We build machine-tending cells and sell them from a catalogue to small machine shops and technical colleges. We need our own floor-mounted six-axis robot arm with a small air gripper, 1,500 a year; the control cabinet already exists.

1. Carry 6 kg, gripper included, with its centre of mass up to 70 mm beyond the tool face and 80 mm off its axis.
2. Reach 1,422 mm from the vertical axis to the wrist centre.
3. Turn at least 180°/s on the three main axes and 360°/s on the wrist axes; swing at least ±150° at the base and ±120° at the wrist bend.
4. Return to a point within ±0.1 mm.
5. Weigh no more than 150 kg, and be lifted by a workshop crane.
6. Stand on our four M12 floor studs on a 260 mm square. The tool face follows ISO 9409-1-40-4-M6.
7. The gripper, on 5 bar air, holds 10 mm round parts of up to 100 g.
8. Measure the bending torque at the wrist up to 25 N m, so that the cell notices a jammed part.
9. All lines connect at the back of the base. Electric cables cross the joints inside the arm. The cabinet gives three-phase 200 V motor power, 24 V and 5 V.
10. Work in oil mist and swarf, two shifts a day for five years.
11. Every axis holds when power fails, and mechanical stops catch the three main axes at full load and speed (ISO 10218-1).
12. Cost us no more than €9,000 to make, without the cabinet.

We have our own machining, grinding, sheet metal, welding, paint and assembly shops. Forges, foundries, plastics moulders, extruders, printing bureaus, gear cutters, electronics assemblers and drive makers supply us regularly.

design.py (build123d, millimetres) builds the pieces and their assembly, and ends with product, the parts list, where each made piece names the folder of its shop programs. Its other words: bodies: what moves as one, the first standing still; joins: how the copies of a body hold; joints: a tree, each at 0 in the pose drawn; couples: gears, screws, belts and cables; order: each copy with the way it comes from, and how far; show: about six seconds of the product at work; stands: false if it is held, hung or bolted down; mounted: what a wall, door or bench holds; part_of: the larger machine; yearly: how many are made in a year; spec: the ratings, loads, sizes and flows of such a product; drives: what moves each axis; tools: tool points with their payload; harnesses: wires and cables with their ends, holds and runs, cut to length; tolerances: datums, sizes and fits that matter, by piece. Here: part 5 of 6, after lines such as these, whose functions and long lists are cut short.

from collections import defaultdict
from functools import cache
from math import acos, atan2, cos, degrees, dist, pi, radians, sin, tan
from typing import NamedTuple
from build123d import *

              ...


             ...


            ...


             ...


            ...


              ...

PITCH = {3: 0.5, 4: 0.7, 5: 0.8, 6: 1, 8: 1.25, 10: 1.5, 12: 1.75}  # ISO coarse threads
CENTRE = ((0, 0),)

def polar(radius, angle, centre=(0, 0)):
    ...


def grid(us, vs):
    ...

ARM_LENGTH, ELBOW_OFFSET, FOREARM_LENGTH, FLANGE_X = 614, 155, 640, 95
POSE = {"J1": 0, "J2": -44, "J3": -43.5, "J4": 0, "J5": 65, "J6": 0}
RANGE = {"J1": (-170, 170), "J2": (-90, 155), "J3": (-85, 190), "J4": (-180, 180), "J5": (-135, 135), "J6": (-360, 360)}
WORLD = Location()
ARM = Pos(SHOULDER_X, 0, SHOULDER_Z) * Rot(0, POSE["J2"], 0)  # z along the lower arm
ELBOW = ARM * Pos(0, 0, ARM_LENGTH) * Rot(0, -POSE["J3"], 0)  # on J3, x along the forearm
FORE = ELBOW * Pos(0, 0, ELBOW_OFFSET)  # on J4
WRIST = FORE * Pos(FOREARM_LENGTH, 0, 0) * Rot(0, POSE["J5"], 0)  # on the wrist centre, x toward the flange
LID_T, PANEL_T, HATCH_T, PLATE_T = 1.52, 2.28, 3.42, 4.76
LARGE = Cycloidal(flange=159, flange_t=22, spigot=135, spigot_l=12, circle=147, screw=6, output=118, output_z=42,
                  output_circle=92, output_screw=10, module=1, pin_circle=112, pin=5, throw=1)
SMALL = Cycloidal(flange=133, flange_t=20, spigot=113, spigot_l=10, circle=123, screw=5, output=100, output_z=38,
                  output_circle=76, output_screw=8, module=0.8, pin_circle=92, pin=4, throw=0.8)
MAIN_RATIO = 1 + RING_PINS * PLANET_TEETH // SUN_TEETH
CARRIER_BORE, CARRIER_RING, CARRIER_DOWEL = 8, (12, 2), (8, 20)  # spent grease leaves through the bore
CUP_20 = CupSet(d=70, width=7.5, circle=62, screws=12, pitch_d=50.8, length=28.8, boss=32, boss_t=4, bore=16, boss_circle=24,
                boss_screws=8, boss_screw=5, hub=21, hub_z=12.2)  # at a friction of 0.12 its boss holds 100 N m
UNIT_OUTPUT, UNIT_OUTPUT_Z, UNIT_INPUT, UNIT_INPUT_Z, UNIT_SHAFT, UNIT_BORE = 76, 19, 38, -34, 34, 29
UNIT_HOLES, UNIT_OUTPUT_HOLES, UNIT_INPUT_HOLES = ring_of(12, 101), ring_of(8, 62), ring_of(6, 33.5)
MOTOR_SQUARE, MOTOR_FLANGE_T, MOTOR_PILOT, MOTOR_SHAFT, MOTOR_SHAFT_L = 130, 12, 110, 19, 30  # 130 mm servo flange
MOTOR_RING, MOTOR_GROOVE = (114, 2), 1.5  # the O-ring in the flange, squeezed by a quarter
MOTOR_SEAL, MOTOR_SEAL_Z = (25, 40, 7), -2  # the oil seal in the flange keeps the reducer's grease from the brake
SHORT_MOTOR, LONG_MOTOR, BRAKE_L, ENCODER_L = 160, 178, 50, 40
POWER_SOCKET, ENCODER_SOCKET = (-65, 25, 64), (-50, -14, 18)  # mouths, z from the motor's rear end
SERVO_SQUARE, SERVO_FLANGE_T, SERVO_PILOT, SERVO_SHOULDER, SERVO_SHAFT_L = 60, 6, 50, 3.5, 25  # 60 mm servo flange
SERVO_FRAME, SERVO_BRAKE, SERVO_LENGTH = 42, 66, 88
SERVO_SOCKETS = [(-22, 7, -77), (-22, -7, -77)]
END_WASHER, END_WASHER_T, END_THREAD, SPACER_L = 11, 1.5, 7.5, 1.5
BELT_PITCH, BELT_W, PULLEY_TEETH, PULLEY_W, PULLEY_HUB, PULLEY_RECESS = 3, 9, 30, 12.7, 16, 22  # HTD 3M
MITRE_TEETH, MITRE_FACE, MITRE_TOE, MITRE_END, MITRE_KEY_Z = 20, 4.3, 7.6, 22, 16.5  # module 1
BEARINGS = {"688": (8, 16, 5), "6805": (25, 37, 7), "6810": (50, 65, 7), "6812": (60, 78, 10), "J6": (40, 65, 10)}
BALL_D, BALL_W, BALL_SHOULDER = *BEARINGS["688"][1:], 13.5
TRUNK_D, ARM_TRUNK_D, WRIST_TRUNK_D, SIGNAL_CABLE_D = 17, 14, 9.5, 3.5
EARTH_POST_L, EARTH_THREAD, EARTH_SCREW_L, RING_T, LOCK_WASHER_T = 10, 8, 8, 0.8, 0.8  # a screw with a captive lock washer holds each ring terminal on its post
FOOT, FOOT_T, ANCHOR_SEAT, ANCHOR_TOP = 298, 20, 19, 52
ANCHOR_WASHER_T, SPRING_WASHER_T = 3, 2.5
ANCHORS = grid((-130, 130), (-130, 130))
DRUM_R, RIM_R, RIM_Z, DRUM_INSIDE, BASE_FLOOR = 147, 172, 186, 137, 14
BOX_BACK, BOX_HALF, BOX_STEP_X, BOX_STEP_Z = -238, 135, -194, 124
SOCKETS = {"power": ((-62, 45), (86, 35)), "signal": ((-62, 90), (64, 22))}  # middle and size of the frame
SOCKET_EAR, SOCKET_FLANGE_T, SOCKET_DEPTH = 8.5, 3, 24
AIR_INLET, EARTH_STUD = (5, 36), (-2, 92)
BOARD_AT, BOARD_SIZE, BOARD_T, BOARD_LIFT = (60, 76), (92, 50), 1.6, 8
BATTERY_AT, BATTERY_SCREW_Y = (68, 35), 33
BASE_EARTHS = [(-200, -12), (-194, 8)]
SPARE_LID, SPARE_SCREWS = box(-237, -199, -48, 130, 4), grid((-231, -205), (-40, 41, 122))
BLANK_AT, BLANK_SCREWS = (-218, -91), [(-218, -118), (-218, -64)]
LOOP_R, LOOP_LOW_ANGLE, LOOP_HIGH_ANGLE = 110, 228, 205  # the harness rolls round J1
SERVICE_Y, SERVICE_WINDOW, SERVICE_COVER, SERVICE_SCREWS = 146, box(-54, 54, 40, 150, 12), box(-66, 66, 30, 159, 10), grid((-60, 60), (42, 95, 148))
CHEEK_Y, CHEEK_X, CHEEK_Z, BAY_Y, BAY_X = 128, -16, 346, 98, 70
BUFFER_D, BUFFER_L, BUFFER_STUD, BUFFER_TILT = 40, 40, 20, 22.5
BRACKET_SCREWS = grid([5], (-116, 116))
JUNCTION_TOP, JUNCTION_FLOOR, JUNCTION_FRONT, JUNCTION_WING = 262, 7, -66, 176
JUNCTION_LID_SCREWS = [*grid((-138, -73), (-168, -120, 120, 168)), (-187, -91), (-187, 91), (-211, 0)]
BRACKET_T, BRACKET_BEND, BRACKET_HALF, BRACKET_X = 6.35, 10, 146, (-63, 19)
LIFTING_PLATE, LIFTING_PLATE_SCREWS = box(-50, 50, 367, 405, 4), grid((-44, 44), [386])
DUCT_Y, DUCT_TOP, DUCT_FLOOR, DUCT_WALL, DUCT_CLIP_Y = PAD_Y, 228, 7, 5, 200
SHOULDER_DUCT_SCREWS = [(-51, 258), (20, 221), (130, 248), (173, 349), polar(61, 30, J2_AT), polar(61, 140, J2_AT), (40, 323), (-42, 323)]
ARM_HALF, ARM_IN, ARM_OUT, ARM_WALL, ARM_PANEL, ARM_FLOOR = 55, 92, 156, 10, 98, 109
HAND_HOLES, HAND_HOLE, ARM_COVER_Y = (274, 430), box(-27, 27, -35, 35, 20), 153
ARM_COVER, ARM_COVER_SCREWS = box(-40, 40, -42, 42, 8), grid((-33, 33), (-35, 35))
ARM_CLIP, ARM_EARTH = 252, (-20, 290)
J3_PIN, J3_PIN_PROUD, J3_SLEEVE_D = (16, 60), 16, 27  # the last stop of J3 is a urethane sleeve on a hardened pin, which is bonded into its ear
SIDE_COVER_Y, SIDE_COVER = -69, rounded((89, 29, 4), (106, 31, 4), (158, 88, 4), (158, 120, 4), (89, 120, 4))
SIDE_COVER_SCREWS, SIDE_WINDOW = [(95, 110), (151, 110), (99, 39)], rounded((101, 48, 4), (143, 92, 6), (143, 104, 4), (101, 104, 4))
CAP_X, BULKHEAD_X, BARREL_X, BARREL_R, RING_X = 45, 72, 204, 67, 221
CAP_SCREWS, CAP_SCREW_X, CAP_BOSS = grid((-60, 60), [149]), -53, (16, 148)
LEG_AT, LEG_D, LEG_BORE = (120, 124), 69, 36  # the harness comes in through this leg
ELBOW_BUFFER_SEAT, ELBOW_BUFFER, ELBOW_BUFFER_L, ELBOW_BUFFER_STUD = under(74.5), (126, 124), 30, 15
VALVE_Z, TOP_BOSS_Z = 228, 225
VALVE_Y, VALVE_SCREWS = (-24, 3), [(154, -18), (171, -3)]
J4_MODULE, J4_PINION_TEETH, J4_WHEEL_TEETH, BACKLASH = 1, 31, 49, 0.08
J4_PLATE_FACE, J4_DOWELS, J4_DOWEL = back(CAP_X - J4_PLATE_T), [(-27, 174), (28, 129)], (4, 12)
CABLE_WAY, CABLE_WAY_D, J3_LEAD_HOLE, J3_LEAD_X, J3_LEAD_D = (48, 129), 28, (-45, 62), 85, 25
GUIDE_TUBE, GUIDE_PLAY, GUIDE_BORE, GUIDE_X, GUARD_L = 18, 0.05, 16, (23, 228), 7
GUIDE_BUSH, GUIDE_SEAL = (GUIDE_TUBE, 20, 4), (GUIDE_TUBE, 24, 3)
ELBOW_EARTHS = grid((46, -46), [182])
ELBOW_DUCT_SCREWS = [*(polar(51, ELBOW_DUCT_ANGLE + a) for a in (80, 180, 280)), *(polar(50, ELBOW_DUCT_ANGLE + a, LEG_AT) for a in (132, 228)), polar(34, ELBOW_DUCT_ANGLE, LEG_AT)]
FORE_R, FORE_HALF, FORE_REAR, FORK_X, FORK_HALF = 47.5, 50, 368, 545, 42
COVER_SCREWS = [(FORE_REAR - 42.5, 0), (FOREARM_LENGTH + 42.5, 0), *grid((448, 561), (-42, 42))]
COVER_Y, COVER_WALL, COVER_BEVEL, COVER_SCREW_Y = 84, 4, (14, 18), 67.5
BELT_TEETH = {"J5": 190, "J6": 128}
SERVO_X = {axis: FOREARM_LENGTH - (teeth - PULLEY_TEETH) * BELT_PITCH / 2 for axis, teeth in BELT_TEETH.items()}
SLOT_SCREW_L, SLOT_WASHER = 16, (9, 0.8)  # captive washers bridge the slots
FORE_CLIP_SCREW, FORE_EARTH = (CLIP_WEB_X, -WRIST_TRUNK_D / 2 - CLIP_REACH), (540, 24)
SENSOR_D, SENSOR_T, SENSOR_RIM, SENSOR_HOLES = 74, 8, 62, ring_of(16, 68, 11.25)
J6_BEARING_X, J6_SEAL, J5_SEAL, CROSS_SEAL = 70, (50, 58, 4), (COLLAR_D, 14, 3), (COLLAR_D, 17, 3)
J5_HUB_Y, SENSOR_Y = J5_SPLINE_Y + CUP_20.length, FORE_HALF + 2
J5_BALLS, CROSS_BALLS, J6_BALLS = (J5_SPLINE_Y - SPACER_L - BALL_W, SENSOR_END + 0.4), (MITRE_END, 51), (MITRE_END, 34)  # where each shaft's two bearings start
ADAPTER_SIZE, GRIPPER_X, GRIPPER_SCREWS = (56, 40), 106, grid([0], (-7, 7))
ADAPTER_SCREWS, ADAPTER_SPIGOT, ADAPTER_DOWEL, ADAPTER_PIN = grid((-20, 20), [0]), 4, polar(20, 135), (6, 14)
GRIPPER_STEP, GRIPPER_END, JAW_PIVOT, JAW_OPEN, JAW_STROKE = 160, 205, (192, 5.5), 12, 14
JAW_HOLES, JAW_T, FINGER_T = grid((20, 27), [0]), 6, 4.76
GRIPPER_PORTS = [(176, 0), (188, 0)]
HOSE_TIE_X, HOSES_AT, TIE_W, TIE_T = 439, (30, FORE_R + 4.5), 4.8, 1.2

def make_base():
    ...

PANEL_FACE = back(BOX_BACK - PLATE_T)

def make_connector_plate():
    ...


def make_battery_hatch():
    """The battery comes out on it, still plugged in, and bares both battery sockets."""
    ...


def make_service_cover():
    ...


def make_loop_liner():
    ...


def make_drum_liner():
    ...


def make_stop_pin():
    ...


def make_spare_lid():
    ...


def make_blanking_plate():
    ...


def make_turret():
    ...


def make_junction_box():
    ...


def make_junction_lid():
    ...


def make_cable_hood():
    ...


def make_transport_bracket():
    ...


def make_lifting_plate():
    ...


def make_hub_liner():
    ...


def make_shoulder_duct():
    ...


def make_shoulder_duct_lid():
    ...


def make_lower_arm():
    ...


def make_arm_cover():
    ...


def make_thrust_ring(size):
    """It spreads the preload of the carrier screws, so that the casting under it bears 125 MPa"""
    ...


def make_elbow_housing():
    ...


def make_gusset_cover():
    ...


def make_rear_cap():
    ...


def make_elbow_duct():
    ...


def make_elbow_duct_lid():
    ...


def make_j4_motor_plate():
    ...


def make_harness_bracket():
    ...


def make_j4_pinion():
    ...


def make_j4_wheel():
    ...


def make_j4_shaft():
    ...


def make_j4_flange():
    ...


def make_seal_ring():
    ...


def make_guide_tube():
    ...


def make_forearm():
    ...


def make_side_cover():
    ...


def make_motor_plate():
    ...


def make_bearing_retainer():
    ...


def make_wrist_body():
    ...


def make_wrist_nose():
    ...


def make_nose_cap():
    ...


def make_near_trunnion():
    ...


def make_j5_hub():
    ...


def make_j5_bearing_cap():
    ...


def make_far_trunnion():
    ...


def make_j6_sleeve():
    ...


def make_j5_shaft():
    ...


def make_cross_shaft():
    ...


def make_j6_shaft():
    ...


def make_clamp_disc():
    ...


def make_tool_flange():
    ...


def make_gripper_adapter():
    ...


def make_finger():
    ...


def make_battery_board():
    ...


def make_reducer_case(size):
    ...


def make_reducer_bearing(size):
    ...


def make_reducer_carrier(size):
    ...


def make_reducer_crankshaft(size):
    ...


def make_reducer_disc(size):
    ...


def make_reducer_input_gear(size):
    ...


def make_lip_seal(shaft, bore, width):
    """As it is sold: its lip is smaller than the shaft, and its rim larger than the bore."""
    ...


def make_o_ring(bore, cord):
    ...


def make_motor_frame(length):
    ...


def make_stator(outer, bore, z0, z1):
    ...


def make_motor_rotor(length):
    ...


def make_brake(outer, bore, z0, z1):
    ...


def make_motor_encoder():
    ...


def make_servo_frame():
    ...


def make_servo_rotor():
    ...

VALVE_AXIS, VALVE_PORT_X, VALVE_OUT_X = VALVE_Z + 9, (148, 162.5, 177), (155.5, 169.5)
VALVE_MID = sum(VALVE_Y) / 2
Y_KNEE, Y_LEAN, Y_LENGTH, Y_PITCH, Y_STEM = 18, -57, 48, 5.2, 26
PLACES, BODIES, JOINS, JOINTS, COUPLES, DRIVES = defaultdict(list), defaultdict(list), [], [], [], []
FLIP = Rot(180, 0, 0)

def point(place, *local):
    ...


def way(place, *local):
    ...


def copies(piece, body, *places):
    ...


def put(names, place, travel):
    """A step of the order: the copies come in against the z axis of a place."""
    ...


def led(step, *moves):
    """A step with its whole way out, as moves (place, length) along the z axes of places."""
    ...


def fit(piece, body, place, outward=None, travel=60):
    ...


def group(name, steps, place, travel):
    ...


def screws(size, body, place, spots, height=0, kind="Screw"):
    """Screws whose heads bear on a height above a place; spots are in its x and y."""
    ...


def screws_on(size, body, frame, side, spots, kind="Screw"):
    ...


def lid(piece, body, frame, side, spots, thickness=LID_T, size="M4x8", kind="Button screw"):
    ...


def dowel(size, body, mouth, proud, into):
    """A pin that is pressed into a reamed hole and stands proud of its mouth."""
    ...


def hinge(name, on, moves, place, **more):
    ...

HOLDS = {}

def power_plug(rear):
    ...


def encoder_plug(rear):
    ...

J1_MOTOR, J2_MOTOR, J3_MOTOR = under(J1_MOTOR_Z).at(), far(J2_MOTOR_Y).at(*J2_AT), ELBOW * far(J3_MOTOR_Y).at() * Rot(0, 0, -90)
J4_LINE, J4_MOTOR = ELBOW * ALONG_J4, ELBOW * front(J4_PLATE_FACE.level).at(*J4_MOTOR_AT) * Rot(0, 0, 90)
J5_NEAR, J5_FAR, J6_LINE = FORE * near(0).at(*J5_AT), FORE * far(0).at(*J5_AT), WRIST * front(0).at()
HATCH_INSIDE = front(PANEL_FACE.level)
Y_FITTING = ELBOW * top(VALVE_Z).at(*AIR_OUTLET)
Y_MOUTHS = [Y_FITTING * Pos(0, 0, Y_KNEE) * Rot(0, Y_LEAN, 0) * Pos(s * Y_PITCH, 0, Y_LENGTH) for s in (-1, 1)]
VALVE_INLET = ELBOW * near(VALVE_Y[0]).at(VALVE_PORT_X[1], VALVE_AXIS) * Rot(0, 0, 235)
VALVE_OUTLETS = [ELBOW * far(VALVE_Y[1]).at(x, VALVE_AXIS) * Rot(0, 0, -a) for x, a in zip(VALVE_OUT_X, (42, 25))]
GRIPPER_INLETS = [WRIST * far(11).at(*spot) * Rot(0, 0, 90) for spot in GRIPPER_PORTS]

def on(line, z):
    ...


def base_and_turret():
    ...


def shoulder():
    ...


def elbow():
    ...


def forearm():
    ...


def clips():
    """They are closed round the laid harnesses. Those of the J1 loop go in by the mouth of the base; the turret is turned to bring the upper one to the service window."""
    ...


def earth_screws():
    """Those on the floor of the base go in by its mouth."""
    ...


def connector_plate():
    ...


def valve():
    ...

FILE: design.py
def covers():
    JOINS.append(["Cable hood-1", "Junction lid-1", "weld"])
    return [*group("junction lid", [fit("Junction lid", "turret", WORLD), fit("Cable hood", "turret", WORLD)], back(0).at(), 160),
            led(screws_on("M5x10", "turret", WORLD, top(JUNCTION_TOP + LID_T), JUNCTION_LID_SCREWS), (WORLD, 70), (back(0).at(), 200)),
            *lid("Spare lid", "base", WORLD, top(BOX_STEP_Z), SPARE_SCREWS, kind="Screw"), *lid("Blanking plate", "base", WORLD, top(BOX_STEP_Z), BLANK_SCREWS, PANEL_T, kind="Screw"),
            *lid("Service cover", "base", WORLD, far(SERVICE_Y), SERVICE_SCREWS),
            *(step for z in HAND_HOLES for step in lid("Arm cover", "lower arm", on(ARM, z), far(ARM_COVER_Y), ARM_COVER_SCREWS)),
            *lid("Shoulder duct lid", "turret", WORLD, far(DUCT_TOP), SHOULDER_DUCT_SCREWS),
            *lid("Elbow duct lid", "elbow", ELBOW, far(DUCT_TOP), ELBOW_DUCT_SCREWS), *lid("Gusset cover", "elbow", ELBOW, near(SIDE_COVER_Y), SIDE_COVER_SCREWS),
            fit("Rear cap", "elbow", ELBOW, J4_LINE * FLIP, 140), screws_on("M6x110", "elbow", ELBOW, back(CAP_SCREW_X), CAP_SCREWS),
            *(step for frame in (FORE, FORE * FLIP) for step in lid("Side cover", "forearm", frame, far(COVER_SCREW_Y), COVER_SCREWS, 0, "M4x25", "Screw")),
            fit("Transport bracket", "turret", WORLD, travel=30), *(fit("Bracket washer", "turret", top(CHEEK_Z + BRACKET_T).at(*spot), travel=5) for spot in BRACKET_SCREWS),
            screws_on("M10x30", "turret", WORLD, top(CHEEK_Z + BRACKET_T + 2), BRACKET_SCREWS),
            *lid("Lifting plate", "turret", WORLD, back(BRACKET_X[0]), LIFTING_PLATE_SCREWS)]


def gripper():
    jaws = {"jaw a": WRIST * near(0).at(*JAW_PIVOT) * Rot(0, 0, JAW_OPEN), "jaw b": WRIST * FLIP * near(0).at(*JAW_PIVOT) * Rot(0, 0, JAW_OPEN)}
    JOINS.append(["Cable tie-1", "Side cover-1", "tie"])
    unit, fingers = copies("Gripper body", "flange", WRIST), []
    for name, place in jaws.items():
        unit += copies("Gripper jaw", name, place)
        hinge(name, "flange", name, place * FLIP, range=[0, JAW_STROKE])
        DRIVES.append({"joint": name, "by": [unit[0], unit[-1]], "rated": 0.7, "peak": 0.85, "speed": 200, "brake": False})
        fingers += [fit("Finger", name, place, place * FLIP, 20), screws("M3x8", name, place, JAW_HOLES, JAW_T, "Button screw")]
    steps = [put(unit, J6_LINE, 60), *fingers, fit("Gripper adapter", "flange", WRIST, J6_LINE * FLIP), screws_on("M4x12", "flange", WRIST, back(GRIPPER_X - 6), GRIPPER_SCREWS),
             dowel(ADAPTER_PIN, "flange", WRIST * back(FLANGE_X).at(*ADAPTER_DOWEL), 5, "Gripper adapter-1")]
    return [*group("gripper", steps, J6_LINE, 30), screws_on("M6x12", "flange", WRIST, front(FLANGE_X + 4.5), ADAPTER_SCREWS),
            *(fit("Air elbow", "flange", place, travel=10) for place in GRIPPER_INLETS), {"put": copies("Cable tie", "forearm", FORE), "in_place": "tied"}]


def anchors():
    studs = put(copies("Anchor stud", "base", *(top(ANCHOR_TOP).at(*spot) for spot in ANCHORS)), FLIP, 55)
    stack = ("Anchor washer", 0), ("Anchor lock washer", ANCHOR_WASHER_T), ("Anchor nut", ANCHOR_WASHER_T + SPRING_WASHER_T)
    return [studs, *(led(fit(piece, "base", top(ANCHOR_SEAT + z).at(x, y)), (WORLD, 36), (far(0).at(), y)) for x, y in ANCHORS for piece, z in stack)]


J4_MESH, J6_MESH = 270 + 180 / J4_PINION_TEETH, 180 / MITRE_TEETH + POSE["J5"]
ORDER = [*base_and_turret(), *shoulder(), *elbow(), *forearm(), *valve(), *clips(), *earth_screws(), *connector_plate(), *covers(), *gripper(), *anchors()]


# ---------------------------------------------------------------- wiring
# The cabinet holds the breaker, the drivers, the fused supplies and the two-channel stop circuit, which opens the motor contactors and drops the brakes.
# Power socket:  three phases at 200 V from each of six servo drivers: J1 and J3 4.4 A, J2 7.2 A, J4 to J6 0.9 A, thrice that for seconds.
#                24 V for each brake from its relay: 0.5 A on J1 to J3, 0.25 A on J4 to J6. 24 V, 0.1 A for the valve.
#                Earth, by leading contacts, to a post in the base, the lower arm, the elbow and the forearm, and to each motor.
# Signal socket: 5 V, 0.6 A for the encoders, a serial pair from each to its driver, and 24 V, 30 mA and a serial pair for the torque sensor.
# Battery board: shares out the 5 V, and feeds the encoders' turn counters with 3.6 V, 0.2 mA from the battery.
#                Every screen comes to it on a pin of its own, and is earthed through its plated holes, the standoffs and the connector plate.
# Inside the arm the motors have fine-stranded single wires in braid, so the stiffest lines that flex are the 3.5 screened cables, which need R26.
# Each harness goes in finished, plugs first: the arm's from the base upward, the J3 leads from outside into the gusset, and the forearm's from the rear cap
# forward. Its branches differ in length, so that their plugs pass the guide tube one behind the other.

SCREEN = ("SCREEN", "grey", 0)
ENCODER_CORES = (("+5V", "red", 0.1), ("0V", "black", 0.1), ("VBAT", "orange", 0.001), ("0V", "brown", 0.001), ("{}_DP", "blue", 0.02), ("{}_DN", "white", 0.02), SCREEN)
SENSOR_CORES = (("TQ_24V", "red", 0.03), ("TQ_0V", "black", 0.03), ("TQ_DP", "green", 0.02), ("TQ_DN", "white", 0.02), SCREEN)
MOTOR_CORES = (("U", "red"), ("V", "white"), ("W", "blue"), ("PE", "green-yellow"), ("BRAKE", "brown"), ("BRAKE_0V", "black"))
MOTOR_AMPS = {"J1": 4.4, "J2": 7.2, "J3": 4.4, "J4": 0.9, "J5": 0.9, "J6": 0.9}
AXES, SENSOR_NETS = list(RANGE), [net for net, *_ in SENSOR_CORES]
BOARD_PINS = {
    "J1": ["+5V", "0V", "+5V", "0V", *(f"{name}_{line}" for name in AXES for line in ("DP", "DN")), *SENSOR_NETS, *["SCREEN"] * 3],
    "J2": [net.format(name) for name in AXES[:3] for net, *_ in ENCODER_CORES] + ["SCREEN"],
    "J3": [net.format(name) for name in AXES[3:] for net, *_ in ENCODER_CORES] + SENSOR_NETS,
    "J4": ["CELL_A", "0V"],
    "J5": ["CELL_B", "0V"],
}
PHASE_WIRES, FINE_WIRE = {1: "0.75 mm2", 2: "1.5 mm2", 3: "0.75 mm2"}, "AWG22"
EARTH_WIRE = "1.5 mm2 PTFE flex green-yellow"
HOSE = {"kind": "black PU hose 4x2.5", "d": 4}


def end(copy, by, place, **more):
    """An end whose wires leave along the z axis of a place."""
    return {"on": copy, "by": by, "at": point(place), "out": way(place), "row": way(place, 1, 0, 0), **more}


def hold(frame, at, along, **more):
    return {"at": point(frame, *at), "along": way(frame, *along), **more}


def run(start, length, stop, frame=WORLD, *through, **more):
    return {"via": [start, length, *(point(frame, *p) for p in through), stop], **more}


def earth_ring(copy, foot, out):
    return end(copy, "ring M4", on(foot, EARTH_POST_L)) | {"out": out, "row": way(foot)}


def inline_plug(by, body, frame, at, out, mates):
    """Half of a plug pair; its wires leave toward out."""
    return {"by": by, "body": body, "at": point(frame, *at), "out": way(frame, *out), "row": way(frame), "mates": mates}


def sensor_plug(side, mates):
    """The pair behind the near cover lets the sensor come off without the harness."""
    return inline_plug("PicoBlade 5", "forearm", FORE, (505, -47, 0), (side, 0, 0), mates)


def cap_plugs(side, harness):
    """The two pairs under the rear cap part the forearm's harness from the arm's."""
    return {name: inline_plug(by, "elbow", ELBOW, at, (side, 0, 0), f"{harness}.{name}")
            for name, by, at in (("wrist_power", "Micro-Fit 2x6", (-15, -32, 188)), ("wrist_signal", "DF11 20", (-20, -50, 172)))}


def gusset_plugs(side, harness):
    """The two pairs behind the gusset cover part the J3 motor's jacketed leads from the arm's harness."""
    return {name: inline_plug(by, "elbow", ELBOW, at, (0, side, 0), f"{harness}.{name}")
            for name, by, at in (("elbow_power", "Mini-Fit 2x3", (126, 6, 96)), ("elbow_signal", "Micro-Fit 2x4", (110, 2, 96)))}


def air_elbow(number, place):
    return end(f"Air elbow-{number}", "fitting", place * front(14).at(0, 9))


def motor_cores(k):
    """Net, colour and current of the six leads of motor k."""
    amps, brake = MOTOR_AMPS[f"J{k}"], 0.5 if k <= 3 else 0.25
    return [("PE" if net == "PE" else f"J{k}_{net}", colour, load) for (net, colour), load in zip(MOTOR_CORES, (amps, amps, amps, 0, brake, brake))]


def cable(kind, d, cores, start, stop):
    """start and stop are (end, the number of pins before the cable's first)."""
    return {"kind": kind, "d": d, "from": start[0], "to": stop[0], "cores": [[net, str(start[1] + pin), str(stop[1] + pin), *core] for pin, (net, *core) in enumerate(cores, 1)]}


def encoder_cable(k, start, stop):
    return cable("3x2x0.08 screened robot cable", SIGNAL_CABLE_D, [(net.format(f"J{k}"), *core) for net, *core in ENCODER_CORES], start, stop)


def sensor_cable(start, stop):
    return cable("2x2x0.08 screened robot cable", SIGNAL_CABLE_D, SENSOR_CORES, start, stop)


def motor_wires(k, start, stop):
    return [[net, f"{start[0]}.{start[1] + pin}", f"{stop[0]}.{stop[1] + pin}", f"{FINE_WIRE if 'BRAKE' in net else PHASE_WIRES.get(k, FINE_WIRE)} PTFE flex 600 V {colour}", load]
            for pin, (net, colour, load) in enumerate(motor_cores(k), 1)]


def main_motor_ends(k, copy, rear):
    return {f"motor{k}": end(copy.format("frame"), "M17 6", on(power_plug(rear), 32), drawn=f"Power plug-{k}"),
            f"encoder{k}": end(copy.format("encoder"), "M12 8", encoder_plug(rear) * far(20).at(0, 19), drawn=f"Encoder plug-{k}")}


def wrist_motor_ends(k, place):
    return {f"{kind}{k}": end(f"Wrist motor encoder-{k - 3}", plug, place * back(x).at(y, z))
            for kind, plug, (x, y, z) in zip(("motor", "encoder"), ("Micro-Fit 2x3", "JST GH 7"), SERVO_SOCKETS)}


def socket_end(name, poles, amps):
    place = front(PANEL_FACE.level + SOCKET_DEPTH).at(*SOCKETS[name][0]) * Rot(0, 0, 90)
    return end("Connector plate-1", f"heavy-duty {poles}", place, drawn=f"{name.title()} socket-1", amps=amps)


def arm_harness():
    ends = {
        **main_motor_ends(1, "Short motor {}-1", on(J1_MOTOR, -SHORT_MOTOR)),
        **main_motor_ends(2, "Long motor {}-1", on(J2_MOTOR, -LONG_MOTOR)),
        **gusset_plugs(1, "J3 leads"),
        **wrist_motor_ends(4, J4_MOTOR),
        **cap_plugs(1, "Forearm"),
        "power": socket_end("power", 42, 25),
        "main_axes": {"board": "Battery board-1", "ref": "J2"},
        "wrist_axes": {"board": "Battery board-1", "ref": "J3"},
        "earth": earth_ring("Earth stud-1", top(BASE_FLOOR + 1).at(*BASE_EARTHS[0]), [1, 0, 0]),
        "arm_earth": earth_ring("Earth stud-3", ARM * far(ARM_FLOOR).at(*ARM_EARTH), way(ARM, 0, 0, -1)),
        "air_in": end("Air inlet-1", "fitting", front(PANEL_FACE.level + 18).at(*AIR_INLET)),
        "air_out": end("Y fitting-1", "fitting", Y_FITTING * under(-Y_STEM).at()),
        "valve": end("Valve connector-1", "screw", ELBOW * far(VALVE_MID + 10).at(106, VALVE_Z + 22), pitch=3),
        "elbow_earth": earth_ring("Earth stud-4", ELBOW * back(CAP_X).at(*ELBOW_EARTHS[0]), way(ELBOW, 0, 0, -1)),
    }
    holds = {name: clip for name, clip in HOLDS.items() if name not in ("bracket", "forearm", "sensor")} | {
        "board": hold(WORLD, (-176, 28, 64), (1, -0.7, -0.3)),
        "box": hold(WORLD, (-122, -38, 30), (1, -0.6, -0.1)),
        "junction": hold(WORLD, (-108, 22, 214), (0.2, 1, 0.6)),
        "bay": hold(WORLD, (-52, -80, 226), (1, -0.1, 0.5)),
        "cheek": hold(WORLD, (32, -88, 352), (0.5, -0.5, 1)),
        "leg": hold(ELBOW, (LEG_AT[0], 85, LEG_AT[1]), (0, -1, 0)),
        "cap": hold(ELBOW, (10, 46, 130), (-1, 0, 0.1)),
        "over": hold(ELBOW, (22, 2, 193), (0, -1, 0)),
    }
    roll = [(*polar(LOOP_R, a), z) for a, z in ((260, 27), (290, 27), (320, 28), (348, 49), (360, 102), (348, 153), (320, 174), (280, 176), (240, 177))]
    runs = [
        run("power", 113, "box"), run("air_in", 118, "box"), run("earth", 78, "box"),
        run("main_axes", 46, "board"), run("wrist_axes", 58, "board"), run("board", 105, "box"), run("box", 68, "base"),
        run("base", 655, "deck", WORLD, *roll, cover="braid"),
        run("deck", 85, "junction"),
        run("junction", 295, "branch", WORLD, (-122, 64, 228), (-172, 56, 226), (-186, 0, 222), (-160, -58, 218), cover="braid"),
        run("branch", 62, "bay", cover="braid"),
        run("bay", 195, "motor1", WORLD, (-22, -82, 255), (-40, -88, 280), (-62, -80, 265), cover="sleeve"),
        run("bay", 180, "encoder1", WORLD, (-25, -80, 270), (-50, -70, 305), (-68, -35, 307)),
        run("bay", 165, "cheek", WORLD, (-26, -86, 280), (0, -84, 322), cover="sleeve"),
        run("cheek", 120, "motor2", WORLD, (42, -112, 368), (62, -148, 358), cover="sleeve"),
        run("cheek", 185, "encoder2", WORLD, (45, -125, 398), (70, -192, 408)),
        run("junction", 335, "shoulder", WORLD, (-85, 70, 232), (-30, 82, 245), (10, 115, 254), (26, 165, 256), (58, 203, 274), cover="braid"),
        run("shoulder", 467, "arm", ARM, (-55, 208, -25), (0, 162, -5), (0, 118, 55), cover="braid"), run("arm", 50, "arm_earth"),
        run("arm", 528, "elbow", ARM, (0, 121, 400), (0, 119, 565), (0, 163, 614), (50, 209, 616), cover="braid"),
        run("elbow", 160, "leg", ELBOW, (111, 197, 115), (120, 155, 124), cover="braid"),
        run("leg", 80, "elbow_power"), run("leg", 85, "elbow_signal"),
        run("leg", 125, "air_out", ELBOW, (124, 44, 136), (129, 26, 170)),
        run("leg", 190, "valve", ELBOW, (114, 44, 136), (104, 28, 172), (104, 24, 200), (104, 24, 225), (105, 20, 246)),
        run("leg", 140, "cap", ELBOW, (110, 54, 126), (88, 47, 128), (50, *CABLE_WAY), cover="braid"),
        run("cap", 75, "motor4", ELBOW, (-24, 55, 122)),
        run("cap", 65, "encoder4", ELBOW, (-22, 52, 120)),
        run("cap", 56, "elbow_earth"), run("cap", 130, "over", ELBOW, (-10, 50, 150), (5, 45, 187)), run("over", 55, "wrist_power"), run("over", 80, "wrist_signal"),
    ]
    plugs = ("motor1", 0), ("motor2", 0), ("elbow_power", 0), ("motor4", 0), ("wrist_power", 0), ("wrist_power", 6)
    wires = [*(wire for k, plug in enumerate(plugs, 1) for wire in motor_wires(k, ("power", 6 * k - 6), plug)),
             *(["PE", f"power.{pin}", f"{post}.1", EARTH_WIRE] for pin, post in enumerate(("earth", "arm_earth", "elbow_earth"), 39))]
    cables = [
        *(encoder_cable(k, ("main_axes", 7 * k - 7), (f"encoder{k}", 0)) for k in (1, 2)), encoder_cable(3, ("main_axes", 14), ("elbow_signal", 0)),
        encoder_cable(4, ("wrist_axes", 0), ("encoder4", 0)), encoder_cable(5, ("wrist_axes", 7), ("wrist_signal", 0)), encoder_cable(6, ("wrist_axes", 14), ("wrist_signal", 7)),
        sensor_cable(("wrist_axes", 21), ("wrist_signal", 14)),
        cable("2x0.14 robot cable", 3.5, (("VALVE", "brown", 0.1), ("VALVE_0V", "blue", 0.1)), ("power", 36), ("valve", 0)),
        {**HOSE, "from": "air_in", "to": "air_out"},
    ]
    return {"name": "Arm", "after": "Air elbow-3", "ends": ends, "holds": holds, "runs": runs, "wires": wires, "cables": cables}


def j3_leads():
    ends = {**gusset_plugs(-1, "Arm"), **main_motor_ends(3, "Short motor {}-2", on(J3_MOTOR, -SHORT_MOTOR))}
    holds = {"gusset": hold(ELBOW, (98, *J3_LEAD_HOLE), (-1, 0, -0.2)), "hub": hold(ELBOW, (76, -84, 8), (0, -0.6, -1))}
    runs = [
        run("elbow_power", 65, "gusset"), run("elbow_signal", 58, "gusset"),
        run("hub", 83, "gusset", ELBOW, (77, -60, 45), cover="white ties"),
        run("hub", 108, "motor3", ELBOW, (84, -114, -40)),
        run("hub", 170, "encoder3", ELBOW, (72, -130, -35), (45, -168, -68)),
    ]
    cables = [cable("6x0.75 robot cable", 7.6, motor_cores(3), ("elbow_power", 0), ("motor3", 0)), encoder_cable(3, ("elbow_signal", 0), ("encoder3", 0))]
    return {"name": "J3 leads", "after": "Air elbow-3", "ends": ends, "holds": holds, "runs": runs, "cables": cables}


def forearm_harness():
    ends = {
        **cap_plugs(-1, "Arm"),
        **wrist_motor_ends(5, FORE * near(-FORE_HALF).at(SERVO_X["J5"], 0)),
        **wrist_motor_ends(6, FORE * far(FORE_HALF).at(SERVO_X["J6"], 0)),
        "elbow_earth": earth_ring("Earth stud-5", ELBOW * back(CAP_X).at(*ELBOW_EARTHS[1]), way(ELBOW, 0, 0, -1)),
        "earth": earth_ring("Earth stud-6", FORE * near(-FORE_HALF).at(*FORE_EARTH), way(FORE, -1, 0, 0)),
        "torque": sensor_plug(-1, "Sensor lead.plug"),
    }
    holds = {
        "turn": hold(ELBOW, (-68, -24, 162), (0, 1, -0.4)),
        "bracket": HOLDS["bracket"],
        "forearm": HOLDS["forearm"],
        "between": hold(FORE, (444, 2, 10), (0.2, -1, -0.3)),
    }
    runs = [
        run("wrist_power", 60, "turn"), run("wrist_signal", 56, "turn"), run("elbow_earth", 125, "turn", ELBOW, (10, -46, 156), (-45, -46, 160)), run("turn", 46, "bracket"),
        run("bracket", 376, "forearm", FORE, (20, 0, 0), (120, 0, 0), (GUIDE_X[1] + 10, 0, 0), (290, 10, 0), cover="braid"),
        run("forearm", 57, "motor5"), run("forearm", 40, "encoder5"),
        run("forearm", 140, "between", FORE, (372, 27, 24), (400, 30, 27), (432, 24, 20)),
        run("between", 62, "motor6"), run("between", 42, "encoder6"),
        run("between", 98, "torque", FORE, (458, -41, 0)), run("between", 132, "earth", FORE, (456, -40, 14), (490, -54, 24)),
    ]
    wires = [*motor_wires(5, ("wrist_power", 0), ("motor5", 0)), *motor_wires(6, ("wrist_power", 6), ("motor6", 0)), ["PE", "elbow_earth.1", "earth.1", EARTH_WIRE]]
    cables = [encoder_cable(5, ("wrist_signal", 0), ("encoder5", 0)), encoder_cable(6, ("wrist_signal", 7), ("encoder6", 0)), sensor_cable(("wrist_signal", 14), ("torque", 0))]
    return {"name": "Forearm", "after": "Air elbow-3", "ends": ends, "holds": holds, "runs": runs, "wires": wires, "cables": cables}


SIGNAL_CORES = [(net, "white" if k % 2 else "black", 0.3 if k < 4 else 0.03) for k, net in enumerate(BOARD_PINS["J1"][:20])] + [SCREEN]
HARNESSES = [
    arm_harness(),
    j3_leads(),
    forearm_harness(),
    {"name": "Sensor lead", "after": "Air elbow-3", "holds": {"clip": HOLDS["sensor"]},
     "ends": {"plug": sensor_plug(1, "Forearm.torque"),
              "sensor": end("Torque sensor-1", "lead", FORE * back(FOREARM_LENGTH - SENSOR_D / 2).at(-SENSOR_Y - SENSOR_T / 2, 0), pitch=1)},
     "runs": [run("plug", 58, "clip"), run("clip", 39, "sensor")], "cables": [sensor_cable(("plug", 0), ("sensor", 0))]},
    {"name": "Earth strap", "after": "Air elbow-3",
     "ends": {"base": earth_ring("Earth stud-2", top(BASE_FLOOR + 1).at(*BASE_EARTHS[1]), [1, 0, 0]),
              "plate": earth_ring("Short earth stud-1", front(BOX_BACK).at(*EARTH_STUD), [0, 0, -1])},
     "runs": [run("base", 140, "plate", WORLD, (-160, 6, 30), (-170, 0, 50), (-215, -4, 55))], "wires": [["PE", "base.1", "plate.1", "1.5 mm2 green-yellow"]]},
    {"name": "Signal lead", "after": "Battery board-1", "ends": {"socket": socket_end("signal", 21, 5), "board": {"board": "Battery board-1", "ref": "J1"}},
     "runs": [run("socket", 168, "board", WORLD, (-188, -40, 90), (-188, 35, 92))],
     "cables": [cable("10x2x0.14 screened cable", 7, SIGNAL_CORES, ("socket", 0), ("board", 0))]},
    {"name": "Battery lead", "after": "@connector plate",
     "ends": {"cell": end("Battery-1", "lead", HATCH_INSIDE.lifted(18).at(BATTERY_AT[0] - 18, BATTERY_AT[1]), pitch=2),
              "board": {"board": "Battery board-1", "ref": "J4", "out": [0, 0, -1]}},
     "runs": [run("cell", 110, "board", WORLD, (-196, 48, 30), (-190, 56, 40), (-208, 60, 47), cover="twisted")],
     "wires": [["CELL_A", "cell.1", "board.1", "AWG26 red", 0.001], ["0V", "cell.2", "board.2", "AWG26 black", 0.001]]},
    {"name": "Valve feed", "ends": {"fitting": end("Y fitting-1", "fitting", Y_MOUTHS[0]), "valve": air_elbow(1, VALVE_INLET)},
     "runs": [run("fitting", 345, "valve", ELBOW, (38, 12, 293), (-16, -8, 262), (14, -34, 224), (90, -48, 213))], "cables": [{**HOSE, "from": "fitting", "to": "valve"}]},
    {"name": "Gripper hoses",
     "ends": {"open": air_elbow(2, VALVE_OUTLETS[0]), "shut": air_elbow(3, VALVE_OUTLETS[1]), "opens": air_elbow(4, GRIPPER_INLETS[0]), "shuts": air_elbow(5, GRIPPER_INLETS[1])},
     "holds": {"pair": hold(ELBOW, (215, 16, 252), (1, 0.2, 0)), "tie": hold(FORE, (HOSE_TIE_X, *HOSES_AT), (1, 0, 0), by="Cable tie-1"),
               "fork": hold(WRIST, (176, 24, -50), (0.3, 0, 1))},
     "runs": [run("open", 53, "pair"), run("shut", 36, "pair"), run("pair", 335, "tie", ELBOW, (288, 100, 242), (362, 110, 220)),
              run("tie", 575, "fork", ELBOW, (520, 62, 218), (600, 160, 176), (628, 178, 110), (642, 142, 56), (662, 76, 8)), run("fork", 38, "opens"), run("fork", 40, "shuts")],
     "cables": [{**HOSE, "from": "open", "to": "opens"}, {**HOSE, "from": "shut", "to": "shuts"}]},
]


# ---------------------------------------------------------------- parts list

# Cap screws are grade 12.9. All screws and set screws go in with thread locker
# Covers, wrist nose, trunnions, sensor, J5 hub, J4 flange, J4 motor and its plate go on liquid sealant
# The A356 castings that carry load are ordered in the T6 temper; their routes leave out the foundry's furnace
BLUE, STEEL, BLACKENED, BLACK = "#2259bd paint", "bright steel", "blackened steel", "#1c1e24 paint"


def made(folder, material, finish):
    return {"folder": folder, "material": material, "finish": finish}


def bought(name, material, finish, grams, *threads, **more):
    return {"bought": name, "material": material, "finish": finish, "grams": grams, **({"threads": sum(threads, [])} if threads else {}), **more}

def thread(side, spots, m, length, male=False, pitch=0):
    return [{"male": male, "d": m, "pitch": pitch or PITCH[m], "from": point(side.at(*spot)), "to": point(side.at(*spot), 0, 0, -length)} for spot in spots]


def reducer_pieces(kind, size, torque, grams):
    name = f"cycloidal reducer with main bearings, {size.flange} mm, {MAIN_RATIO} to 1, {torque} N m"
    return {
        f"{kind} case": bought(name, "alloy steel", "grey steel", round(0.33 * grams)),
        f"{kind} carrier": bought(name, "alloy steel", STEEL, round(0.35 * grams), thread(top(size.output_z), size.output_holes, size.output_screw, 17)),
        f"{kind} bearing": bought(name, "bearing steel", STEEL, round(0.03 * grams)),
        f"{kind} crankshaft": bought(name, "bearing steel", STEEL, round(0.035 * grams)),
        f"{kind} disc": bought(name, "bearing steel", STEEL, round(0.08 * grams)),
        f"{kind} input gear": bought(name, "alloy steel", STEEL, 125),
        f"{kind} seal": bought(name, "rubber NBR", "black rubber", 15),
        f"{kind} O ring": {"bought": f"ORING {size.spigot - 3.5}x2"},
    }


def motor_pieces(kind, name, grams, length=0):
    """Each motor has a tapped shaft end; a main motor, which is given its length, also has two threaded sockets, and its oil seal is drawn."""
    (px, py, pz), (ex, *encoder_spot) = POWER_SOCKET, ENCODER_SOCKET
    shaft = thread(top(MOTOR_SHAFT_L), CENTRE, 5, 13) if length else thread(top(SERVO_SHAFT_L), CENTRE, 3, END_THREAD)
    sockets = thread(far(py), [(px, pz - length)], 17, 8, pitch=1), thread(back(ex), [encoder_spot], 12, 8, pitch=1)
    power, signal = ([t] if length else [] for t in sockets)
    return {
        f"{kind} frame": bought(name, "aluminium", BLACK, round(0.27 * grams), *power),
        f"{kind} stator": bought(name, "electrical steel", "copper", round(0.34 * grams)),
        f"{kind} rotor": bought(name, "alloy steel", STEEL, round(0.2 * grams), shaft),
        f"{kind} brake": bought(name, "steel", "zinc steel", round(0.15 * grams)),
        f"{kind} encoder": bought(name, "aluminium", BLACK, round(0.04 * grams), *signal),
        **({f"{kind} seal": bought(name, "rubber NBR", "black rubber", 8)} if length else {}),
    }


def cup_pieces(kind, name, grams):
    return {
        f"{kind} circular spline": bought(name, "ductile iron", "grey steel", grams[0]),
        f"{kind} flexspline": bought(name, "alloy steel", STEEL, grams[1]),
        f"{kind} wave generator": bought(name, "bearing steel", STEEL, grams[2]),
    }


UNIT_NAME = "strain wave reducer, hollow unit 25, 50 to 1, 39 N m, bore 29, with long output pilot and a crossed roller output for a tilting moment of 258 N m"
VALVE_NAME, GRIPPER_NAME = "solenoid valve 5/2, M5 ports, 24 V 2.5 W", "angular air gripper, double-acting cylinder of 20 mm bore, 0.7 N m at 5 bar"
THIN_BEARINGS = {"6805": ("thin section bearing 25 x 37 x 7, radial, sealed, 4.3 kN", 22),
                 "6810": ("thin section bearing 50 x 65 x 7, radial, sealed, 6.1 kN", 52), "6812": ("thin section bearing 60 x 78 x 10, radial, sealed, 11.4 kN", 104),
                 "J6": ("crossed roller bearing 40 x 65 x 10", 150)}
STANDARDS = {"Screw": "ISO4762", "Button screw": "ISO7380", "Set screw": "ISO4026"}
PIECES = {
    "Base": made("base", "cast iron", BLUE),
    "Connector plate": made("connector_plate", "mild steel S235", BLUE),
    "Battery hatch": made("battery_hatch", "mild steel S235", BLUE),
    "Service cover": made("service_cover", "steel DC01", BLUE),
    "Loop liner": made("loop_liner", "acetal (POM)", "white plastic"),
    "Drum liner": made("drum_liner", "acetal (POM)", "white plastic"),
    "Stop pin": made("stop_pin", "structural steel S355", BLACKENED),
    "Spare lid": made("spare_lid", "steel DC01", BLUE),
    "Blanking plate": made("blanking_plate", "steel DC01", BLUE),
    "Battery board": made("battery_board", "FR4", "green plastic"),
    "Turret": made("turret", "aluminium A356", BLUE),
    "Junction box": made("junction_box", "aluminium A356", BLUE),
    "Junction lid": made("junction_lid", "steel DC01", BLUE),
    "Cable hood": made("cable_hood", "steel DC01", BLUE),
    "Transport bracket": made("transport_bracket", "mild steel S235", "#e6c619 paint"),
    "Lifting plate": made("lifting_plate", "steel DC01", "#e6c619 paint"),
    "Shoulder duct": made("shoulder_duct", "aluminium A356", BLUE),
    "Shoulder duct lid": made("shoulder_duct_lid", "steel DC01", BLUE),
    "Hub liner": made("hub_liner", "acetal (POM)", "black plastic"),
    "Lower arm": made("lower_arm", "aluminium A356", BLUE),
    "Arm cover": made("arm_cover", "steel DC01", BLUE),
    "J2 thrust ring": made("j2_thrust_ring", "steel C45", BLACKENED),
    "J3 thrust ring": made("j3_thrust_ring", "steel C45", BLACKENED),
    "Elbow housing": made("elbow_housing", "aluminium A356", BLUE),
    "Gusset cover": made("gusset_cover", "steel DC01", BLUE),
    "Rear cap": made("rear_cap", "aluminium A356", BLUE),
    "Elbow duct": made("elbow_duct", "aluminium A356", BLUE),
    "Elbow duct lid": made("elbow_duct_lid", "steel DC01", BLUE),
    "J4 motor plate": made("j4_motor_plate", "mild steel S235", BLACKENED),
    "Harness bracket": made("harness_bracket", "mild steel S235", BLACKENED),
    "J4 pinion": made("j4_pinion", "alloy steel 42CrMo4", STEEL),
    "J4 wheel": made("j4_wheel", "alloy steel 42CrMo4", STEEL),
    "J4 shaft": made("j4_shaft", "steel C45", STEEL),
    "J4 flange": made("j4_flange", "steel C45", STEEL),
    "Seal ring": made("seal_ring", "aluminium 6061-T6", BLUE),
    "Guide tube": made("guide_tube", "stainless steel 304", "stainless steel"),
    "Forearm": made("forearm", "aluminium A356", BLUE),
    "Side cover": made("side_cover", "aluminium A356", BLUE),
    "Motor plate": made("motor_plate", "mild steel S235", BLACKENED),
    "Bearing retainer": made("bearing_retainer", "steel DC01", BLACKENED),
    "Wrist body": made("wrist_body", "aluminium A356", BLUE),
    "Wrist nose": made("wrist_nose", "aluminium A356", BLUE),
    "Nose cap": made("nose_cap", "aluminium A356", BLUE),
    "Near trunnion": made("near_trunnion", "steel C45", STEEL),
    "J5 hub": made("j5_hub", "steel C45", STEEL),
    "J5 bearing cap": made("j5_bearing_cap", "steel C45", STEEL),
    "Far trunnion": made("far_trunnion", "steel C45", STEEL),
    "J6 sleeve": made("j6_sleeve", "steel C45", STEEL),
    "J5 shaft": made("j5_shaft", "steel C45", STEEL),
    "Cross shaft": made("cross_shaft", "steel C45", STEEL),
    "J6 shaft": made("j6_shaft", "steel C45", STEEL),
    "Clamp disc": made("clamp_disc", "steel C45", STEEL),
    "Tool flange": made("tool_flange", "stainless steel 303", "stainless steel"),
    "Gripper adapter": made("gripper_adapter", "aluminium 6061-T6", "aluminium"),
    "Finger": made("finger", "stainless steel 304", "stainless steel"),
    **reducer_pieces("Large reducer", LARGE, 412, 6300),
    **reducer_pieces("Small reducer", SMALL, 245, 3800),
    **motor_pieces("Short motor", "AC servo motor 130 mm, 200 V 800 W, 2.55 N m, up to 5000 rpm, with keyed shaft, oil seal, 24 V brake and 17-bit multi-turn encoder", 6200, SHORT_MOTOR),
    **motor_pieces("Long motor", "AC servo motor 130 mm, 200 V 1300 W, 4.15 N m, up to 5000 rpm, with keyed shaft, oil seal, 24 V brake and 17-bit multi-turn encoder", 7700, LONG_MOTOR),
    **motor_pieces("Wrist motor", "flat AC servo motor 60 mm, 200 V 100 W, 0.32 N m, up to 6000 rpm, with keyed shaft, oil seal, 24 V brake and 17-bit multi-turn encoder", 900),
    "Power plug": bought("motor power plug M17, 6 poles", "zinc", "#3a3d42 paint", 45, thread(top(0), CENTRE, 17, 7, True, 1)),  # in one with its coupling nut
    "Encoder plug": bought("angled encoder plug M12, 8 poles", "zinc", "#3a3d42 paint", 30, thread(top(0), CENTRE, 12, 7, True, 1)),  # likewise
    "Motor O ring": {"bought": "ORING {}x{}".format(*MOTOR_RING)},
    "Carrier O ring": {"bought": "ORING {}x{}".format(*CARRIER_RING)},
    "Key": bought("parallel key DIN 6885 A 6 x 6 x 18", "steel C45", STEEL, 5),
    "Hub key": bought("parallel key DIN 6885 A 2 x 2 x 8", "steel C45", STEEL, 0.25),
    "End washer": bought("hardened washer 3.2 x 11 x 1.5", "hardened steel", BLACKENED, 1),
    **{name: bought(f"ground spacer 8.1 x 10 x {length}", "steel C45", STEEL, round(0.21 * length, 1))
       for name, length in (("Spacer ring", SPACER_L), ("J6 shaft spacer", J6_BALLS[1] - MITRE_END - BALL_W), ("Cross shaft spacer", CROSS_BALLS[1] - MITRE_END - BALL_W))},
    "J4 reducer housing": bought(UNIT_NAME, "alloy steel", "grey steel", 1400),
    "J4 reducer output": bought(UNIT_NAME, "bearing steel", STEEL, 460, thread(top(UNIT_OUTPUT_Z), UNIT_OUTPUT_HOLES, 5, 8.5)),
    "J4 reducer input": bought(UNIT_NAME, "alloy steel", STEEL, 120, thread(under(UNIT_INPUT_Z), UNIT_INPUT_HOLES, 3, 4.8)),
    **cup_pieces("J5", "strain wave reducer, cup set 20 with keyed inward hub, 80 to 1, 34 N m", (130, 56, 84)),
    **cup_pieces("J6", "strain wave reducer, high-torque cup set 14 with keyed inward hub, 50 to 1, 7 N m", (45, 18, 27)),
    **{f"{name} belt": bought(f"timing belt round-tooth 3 mm, 9 wide, endless, {teeth * BELT_PITCH} long, {teeth} teeth", "rubber", "black rubber", round(0.06 * teeth), flexible=True)
       for name, teeth in BELT_TEETH.items()},
    # Moves with the rated load ask 23 N m of J5; the motor's peak and a brake stop stay within the sensor's safe overload
    "Torque sensor": bought("disc torque sensor, 30 N m, safe to 90 N m, with built-in amplifier, 24 V, RS-485", "stainless steel", "stainless steel", 225,
                            thread(top(SENSOR_T), CUP_20.boss_holes, CUP_20.boss_screw, SENSOR_T)),
    "Pulley": bought("timing pulley HTD 3M, 30 teeth, for a 9 mm belt, stepped bore 8 with keyway", "aluminium 7075", "aluminium", 16),
    "Motor pulley": bought("timing pulley HTD 3M with hub, 30 teeth, for a 9 mm belt, bore 8 with keyway", "aluminium 7075", "aluminium", 24),
    "Mitre gear": bought("hardened mitre bevel gear, module 1, 20 teeth, bore 8 with keyway", "hardened steel", BLACKENED, 17),
    **{f"Bearing {size} {ring} ring": bought(THIN_BEARINGS[size][0], "bearing steel", STEEL, round(share * THIN_BEARINGS[size][1])) if size in THIN_BEARINGS
       else {"bought": f"BEARING {size}"} for size in BEARINGS for ring, share in (("inner", 0.35), ("outer", 0.65))},
    "Outer shim": bought("shim ring 60 x 64.8, from a set of 0.05 to 0.4", "spring steel", STEEL, 1),
    "Inner shim": bought("shim ring 40.1 x 48, from a set of 0.05 to 0.4", "spring steel", STEEL, 1),
    "J4 seal": bought("rotary shaft seal 90 x 110 x 10, NBR", "rubber NBR", "black rubber", 45),
    "J6 seal": bought("rotary shaft seal 50 x 58 x 4, NBR", "rubber NBR", "black rubber", 5),
    **{name: bought("rotary shaft seal {} x {} x {}, NBR".format(*size), "rubber NBR", "black rubber", 1)
       for name, size in (("J5 seal", J5_SEAL), ("Cross shaft seal", CROSS_SEAL), ("Guide seal", GUIDE_SEAL))},
    "Guide bush": bought("polymer plain bearing bush {} x {} x {}".format(*GUIDE_BUSH), "acetal (POM)", "grey plastic", 0.3),
    "Grease plug": bought("screw plug DIN 908 M10 x 1 with bonded seal", "steel", "zinc steel", 7, thread(top(0), CENTRE, 10, 8, True, 1)),
    "Outlet plug": bought("screw plug M6 with bonded seal", "steel", "zinc steel", 3, thread(top(0), CENTRE, 6, 5.5, True)),
    "J2 buffer": bought("urethane buffer 40 x 40, 90 Shore A, on a steel plate with an M10 stud", "polyurethane", "#20386e plastic", 95,
                        thread(top(0), CENTRE, 10, BUFFER_STUD, True)),  # plate, stud and urethane are one solid
    "J3 buffer": bought("urethane buffer 40 x 30, 90 Shore A, on a steel plate with an M10 stud", "polyurethane", "#20386e plastic", 77,
                        thread(top(0), CENTRE, 10, ELBOW_BUFFER_STUD, True)),  # likewise
    "J3 open buffer": bought("urethane buffer 40 x 50, 90 Shore A, on a steel plate with an M10 stud", "polyurethane", "#20386e plastic", 107,
                             thread(top(0), CENTRE, 10, ELBOW_BUFFER_STUD, True)),  # likewise
    "Stop pad": bought("urethane sleeve 16 x 27 x 16, 95 Shore A", "polyurethane", "#20386e plastic", 7),
    "Buffer pin": bought("hardened dowel pin with internal thread ISO 8735 16 x 60", "hardened steel", STEEL, 90, thread(top(J3_PIN[1]), CENTRE, 8, 12)),
    "Buffer washer": bought("hardened washer 8.4 x 20 x 2", "hardened steel", BLACKENED, 4),
    "Bracket washer": {"bought": "ISO7089 M10", "finish": BLACKENED},
    **{f"Clip {d}": bought(f"cushioned cable clip {d} mm, M5", "zinc steel", "zinc steel", round(2 + d / 3)) for d in (TRUNK_D, ARM_TRUNK_D, WRIST_TRUNK_D, SIGNAL_CABLE_D)},
    "Cable tie": bought("cable tie 4.8 x 530", "PA6", "black plastic", 3, flexible=True),
    "Power socket": bought("heavy-duty panel socket in a metal frame, screw locking, 42 poles, 500 V 25 A, leading earth contacts", "zinc", "grey steel", 240),
    "Signal socket": bought("heavy-duty panel socket in a screening metal frame, screw locking, 21 poles, 50 V 5 A", "zinc", "grey steel", 120),
    "Air inlet": bought("bulkhead push-in union for 4 mm tube", "brass", "nickel", 14, thread(top(0), CENTRE, 12, 18, True, 1)),
    "Air inlet nut": bought("bulkhead nut M12 x 1", "brass", "nickel", 2, thread(top(4), CENTRE, 12, 4, pitch=1)),
    **{name: bought(f"earth terminal post M4 x {length}", "brass", "nickel", 3, thread(top(0), CENTRE, 4, length, True), thread(top(EARTH_POST_L), CENTRE, 4, EARTH_THREAD))
       for name, length in (("Earth stud", 6), ("Short earth stud", 4.5))},
    "Earth screw": bought("hexagon socket screw M4 x 8 with captive serrated lock washer", "steel", "zinc steel", 2, thread(top(0), CENTRE, 4, EARTH_SCREW_L - LOCK_WASHER_T, True)),
    "Washer screw M4x16": bought("hexagon socket screw M4 x 16 with captive hardened plain washer 9 x 0.8, ISO 10644", "steel", BLACKENED, 2.5,
                                 thread(top(0), CENTRE, 4, SLOT_SCREW_L - SLOT_WASHER[1], True)),
    "Board standoff": bought("spacer M3 x 8, male and female", "brass", "brass", 2, thread(top(0), CENTRE, 3, 4, True), thread(top(BOARD_LIFT), CENTRE, 3, 6)),
    "Battery": bought("primary lithium battery pack 3.6 V 2.6 Ah in a holder, with fuse and lead", "ABS", "black plastic", 26),
    "Grommet": bought("push-in cable bush 9 mm", "rubber NBR", "black rubber", 1),
    "Lead grommet": bought("split push-in cable bush 25 mm", "rubber NBR", "black rubber", 5),
    "Tube bush": bought(f"push-on cable bush for an {GUIDE_TUBE} mm tube", "PA6", "black plastic", 1),
    "Valve body": bought(VALVE_NAME, "aluminium", "aluminium", 65, thread(near(VALVE_Y[0]), grid(VALVE_PORT_X, [VALVE_AXIS]), 5, 4),
                         thread(far(VALVE_Y[1]), grid(VALVE_OUT_X, [VALVE_AXIS]), 5, 4)),
    "Valve coil": bought(VALVE_NAME, "PA6", "black plastic", 50),
    "Valve connector": bought(VALVE_NAME, "PC", "#d5d8dc plastic", 8),
    "Silencer": bought("sintered exhaust silencer M5", "brass", "brass", 6, thread(top(0), CENTRE, 5, 3.5, True)),
    "Air elbow": bought("swivel push-in elbow M5 for 4 mm tube", "brass", "nickel", 5, thread(top(0), CENTRE, 5, 3.5, True)),
    "Y fitting": bought("swivel bulkhead Y fitting M10 x 1 for 4 mm tube", "PBT", "#c4c8c6 plastic", 18, thread(top(0), CENTRE, 10, 8, True, 1)),
    "Blanking stub": bought("blanking stub for a push-in fitting", "PA6", "black plastic", 3),
    "Gripper body": bought(GRIPPER_NAME, "aluminium", "aluminium", 230, thread(back(GRIPPER_X), GRIPPER_SCREWS, 4, 8), thread(far(11), GRIPPER_PORTS, 5, 4)),
    "Gripper jaw": bought(GRIPPER_NAME, "hardened steel", "stainless steel", 10),
    "Anchor stud": {"bought": f"ROD M12x{ANCHOR_TOP}", "hosted": True},
    "Anchor washer": bought("hardened washer EN 14399-6 M12, 13 x 24 x 3", "hardened steel", "zinc steel", 7),  # bridges the 18 mm hole
    "Anchor lock washer": bought("split lock washer DIN 127 B 12", "spring steel", "zinc steel", 4),  # pressed flat by its nut
    "Anchor nut": {"bought": "ISO4032 M12"},
    "Dowel 8x20": bought("diamond locating pin 8 x 20, hardened, shank m6, relieved head f6 x 9, lands 1.6", "hardened steel", STEEL, 7),
    **{"Dowel {}x{}".format(*size): {"bought": "ISO2338 {}x{}".format(*size)} for size in (J4_DOWEL, ADAPTER_PIN)},
    **{name: {"bought": f"{STANDARDS[kind]} {size}", "finish": BLACKENED} for name in PLACES for kind, _, size in [name.rpartition(" ")] if kind in STANDARDS},
}


def placed(piece, shape):
    return [place * shape for place in PLACES[piece]]


if __name__ == "__main__":
    assembly = Compound(children=[
        *placed("Base", make_base()),  # Base
        *placed("Connector plate", make_connector_plate()),  # Connector plate
        *placed("Battery hatch", make_battery_hatch()),  # Battery hatch
        *placed("Service cover", make_service_cover()),  # Service cover
        *placed("Loop liner", make_loop_liner()),  # Loop liner
        *placed("Drum liner", make_drum_liner()),  # Drum liner
        *placed("Stop pin", make_stop_pin()),  # Stop pin
        *placed("Spare lid", make_spare_lid()),  # Spare lid
        *placed("Blanking plate", make_blanking_plate()),  # Blanking plate
        *placed("Battery board", make_battery_board()),  # Battery board
        *placed("Turret", make_turret()),  # Turret
        *placed("Junction box", make_junction_box()),  # Junction box
        *placed("Junction lid", make_junction_lid()),  # Junction lid
        *placed("Cable hood", make_cable_hood()),  # Cable hood
        *placed("Transport bracket", make_transport_bracket()),  # Transport bracket
        *placed("Lifting plate", make_lifting_plate()),  # Lifting plate
        *placed("Shoulder duct", make_shoulder_duct()),  # Shoulder duct
        *placed("Shoulder duct lid", make_shoulder_duct_lid()),  # Shoulder duct lid
        *placed("Hub liner", make_hub_liner()),  # Hub liner
        *placed("Lower arm", make_lower_arm()),  # Lower arm
        *placed("Arm cover", make_arm_cover()),  # Arm cover
        *placed("J2 thrust ring", make_thrust_ring(LARGE)),  # J2 thrust ring
        *placed("J3 thrust ring", make_thrust_ring(SMALL)),  # J3 thrust ring
        *placed("Elbow housing", make_elbow_housing()),  # Elbow housing
        *placed("Gusset cover", make_gusset_cover()),  # Gusset cover
        *placed("Rear cap", make_rear_cap()),  # Rear cap
        *placed("Elbow duct", make_elbow_duct()),  # Elbow duct
        *placed("Elbow duct lid", make_elbow_duct_lid()),  # Elbow duct lid
        *placed("J4 motor plate", make_j4_motor_plate()),  # J4 motor plate
        *placed("Harness bracket", make_harness_bracket()),  # Harness bracket
        *placed("J4 pinion", make_j4_pinion()),  # J4 pinion
        *placed("J4 wheel", make_j4_wheel()),  # J4 wheel
        *placed("J4 shaft", make_j4_shaft()),  # J4 shaft
        *placed("J4 flange", make_j4_flange()),  # J4 flange
        *placed("Seal ring", make_seal_ring()),  # Seal ring
        *placed("Guide tube", make_guide_tube()),  # Guide tube
        *placed("Forearm", make_forearm()),  # Forearm
        *placed("Side cover", make_side_cover()),  # Side cover
        *placed("Motor plate", make_motor_plate()),  # Motor plate
        *placed("Bearing retainer", make_bearing_retainer()),  # Bearing retainer
        *placed("Wrist body", make_wrist_body()),  # Wrist body
        *placed("Wrist nose", make_wrist_nose()),  # Wrist nose
        *placed("Nose cap", make_nose_cap()),  # Nose cap
        *placed("Near trunnion", make_near_trunnion()),  # Near trunnion
        *placed("J5 hub", make_j5_hub()),  # J5 hub
        *placed("J5 bearing cap", make_j5_bearing_cap()),  # J5 bearing cap
        *placed("Far trunnion", make_far_trunnion()),  # Far trunnion
        *placed("J6 sleeve", make_j6_sleeve()),  # J6 sleeve
        *placed("J5 shaft", make_j5_shaft()),  # J5 shaft
        *placed("Cross shaft", make_cross_shaft()),  # Cross shaft
        *placed("J6 shaft", make_j6_shaft()),  # J6 shaft
        *placed("Clamp disc", make_clamp_disc()),  # Clamp disc
        *placed("Tool flange", make_tool_flange()),  # Tool flange
        *placed("Gripper adapter", make_gripper_adapter()),  # Gripper adapter
        *placed("Finger", make_finger()),  # Finger
        *placed("Large reducer case", make_reducer_case(LARGE)),  # Large reducer case
        *placed("Large reducer carrier", make_reducer_carrier(LARGE)),  # Large reducer carrier
        *placed("Large reducer bearing", make_reducer_bearing(LARGE)),  # Large reducer bearing
        *placed("Large reducer crankshaft", make_reducer_crankshaft(LARGE)),  # Large reducer crankshaft
        *placed("Large reducer disc", make_reducer_disc(LARGE)),  # Large reducer disc
        *placed("Large reducer input gear", make_reducer_input_gear(LARGE)),  # Large reducer input gear
        *placed("Large reducer seal", make_lip_seal(LARGE.output, LARGE.spigot - 9, 6)),  # Large reducer seal
        *placed("Large reducer O ring", make_o_ring(LARGE.spigot - 3.5, 2)),  # Large reducer O ring
        *placed("Small reducer case", make_reducer_case(SMALL)),  # Small reducer case
        *placed("Small reducer carrier", make_reducer_carrier(SMALL)),  # Small reducer carrier
        *placed("Small reducer bearing", make_reducer_bearing(SMALL)),  # Small reducer bearing
        *placed("Small reducer crankshaft", make_reducer_crankshaft(SMALL)),  # Small reducer crankshaft
        *placed("Small reducer disc", make_reducer_disc(SMALL)),  # Small reducer disc
        *placed("Small reducer input gear", make_reducer_input_gear(SMALL)),  # Small reducer input gear
        *placed("Small reducer seal", make_lip_seal(SMALL.output, SMALL.spigot - 9, 6)),  # Small reducer seal
        *placed("Small reducer O ring", make_o_ring(SMALL.spigot - 3.5, 2)),  # Small reducer O ring
        *placed("Short motor frame", make_motor_frame(SHORT_MOTOR)),  # Short motor frame
        *placed("Short motor stator", make_stator(108, 61, BRAKE_L + ENCODER_L + 4 - SHORT_MOTOR, -10)),  # Short motor stator
        *placed("Short motor rotor", make_motor_rotor(SHORT_MOTOR)),  # Short motor rotor
        *placed("Short motor brake", make_brake(90, 25.2, ENCODER_L + 6 - SHORT_MOTOR, BRAKE_L + ENCODER_L - 6 - SHORT_MOTOR)),  # Short motor brake
        *placed("Short motor encoder", make_motor_encoder()),  # Short motor encoder
        *placed("Short motor seal", make_lip_seal(*MOTOR_SEAL)),  # Short motor seal
        *placed("Long motor frame", make_motor_frame(LONG_MOTOR)),  # Long motor frame
        *placed("Long motor stator", make_stator(108, 61, BRAKE_L + ENCODER_L + 4 - LONG_MOTOR, -10)),  # Long motor stator
        *placed("Long motor rotor", make_motor_rotor(LONG_MOTOR)),  # Long motor rotor
        *placed("Long motor brake", make_brake(90, 25.2, ENCODER_L + 6 - LONG_MOTOR, BRAKE_L + ENCODER_L - 6 - LONG_MOTOR)),  # Long motor brake
        *placed("Long motor encoder", make_motor_encoder()),  # Long motor encoder
        *placed("Long motor seal", make_lip_seal(*MOTOR_SEAL)),  # Long motor seal
        *placed("Wrist motor frame", make_servo_frame()),  # Wrist motor frame
        *placed("Wrist motor stator", make_stator(52, 27, 2 - SERVO_FRAME, -6)),  # Wrist motor stator
        *placed("Wrist motor rotor", make_servo_rotor()),  # Wrist motor rotor
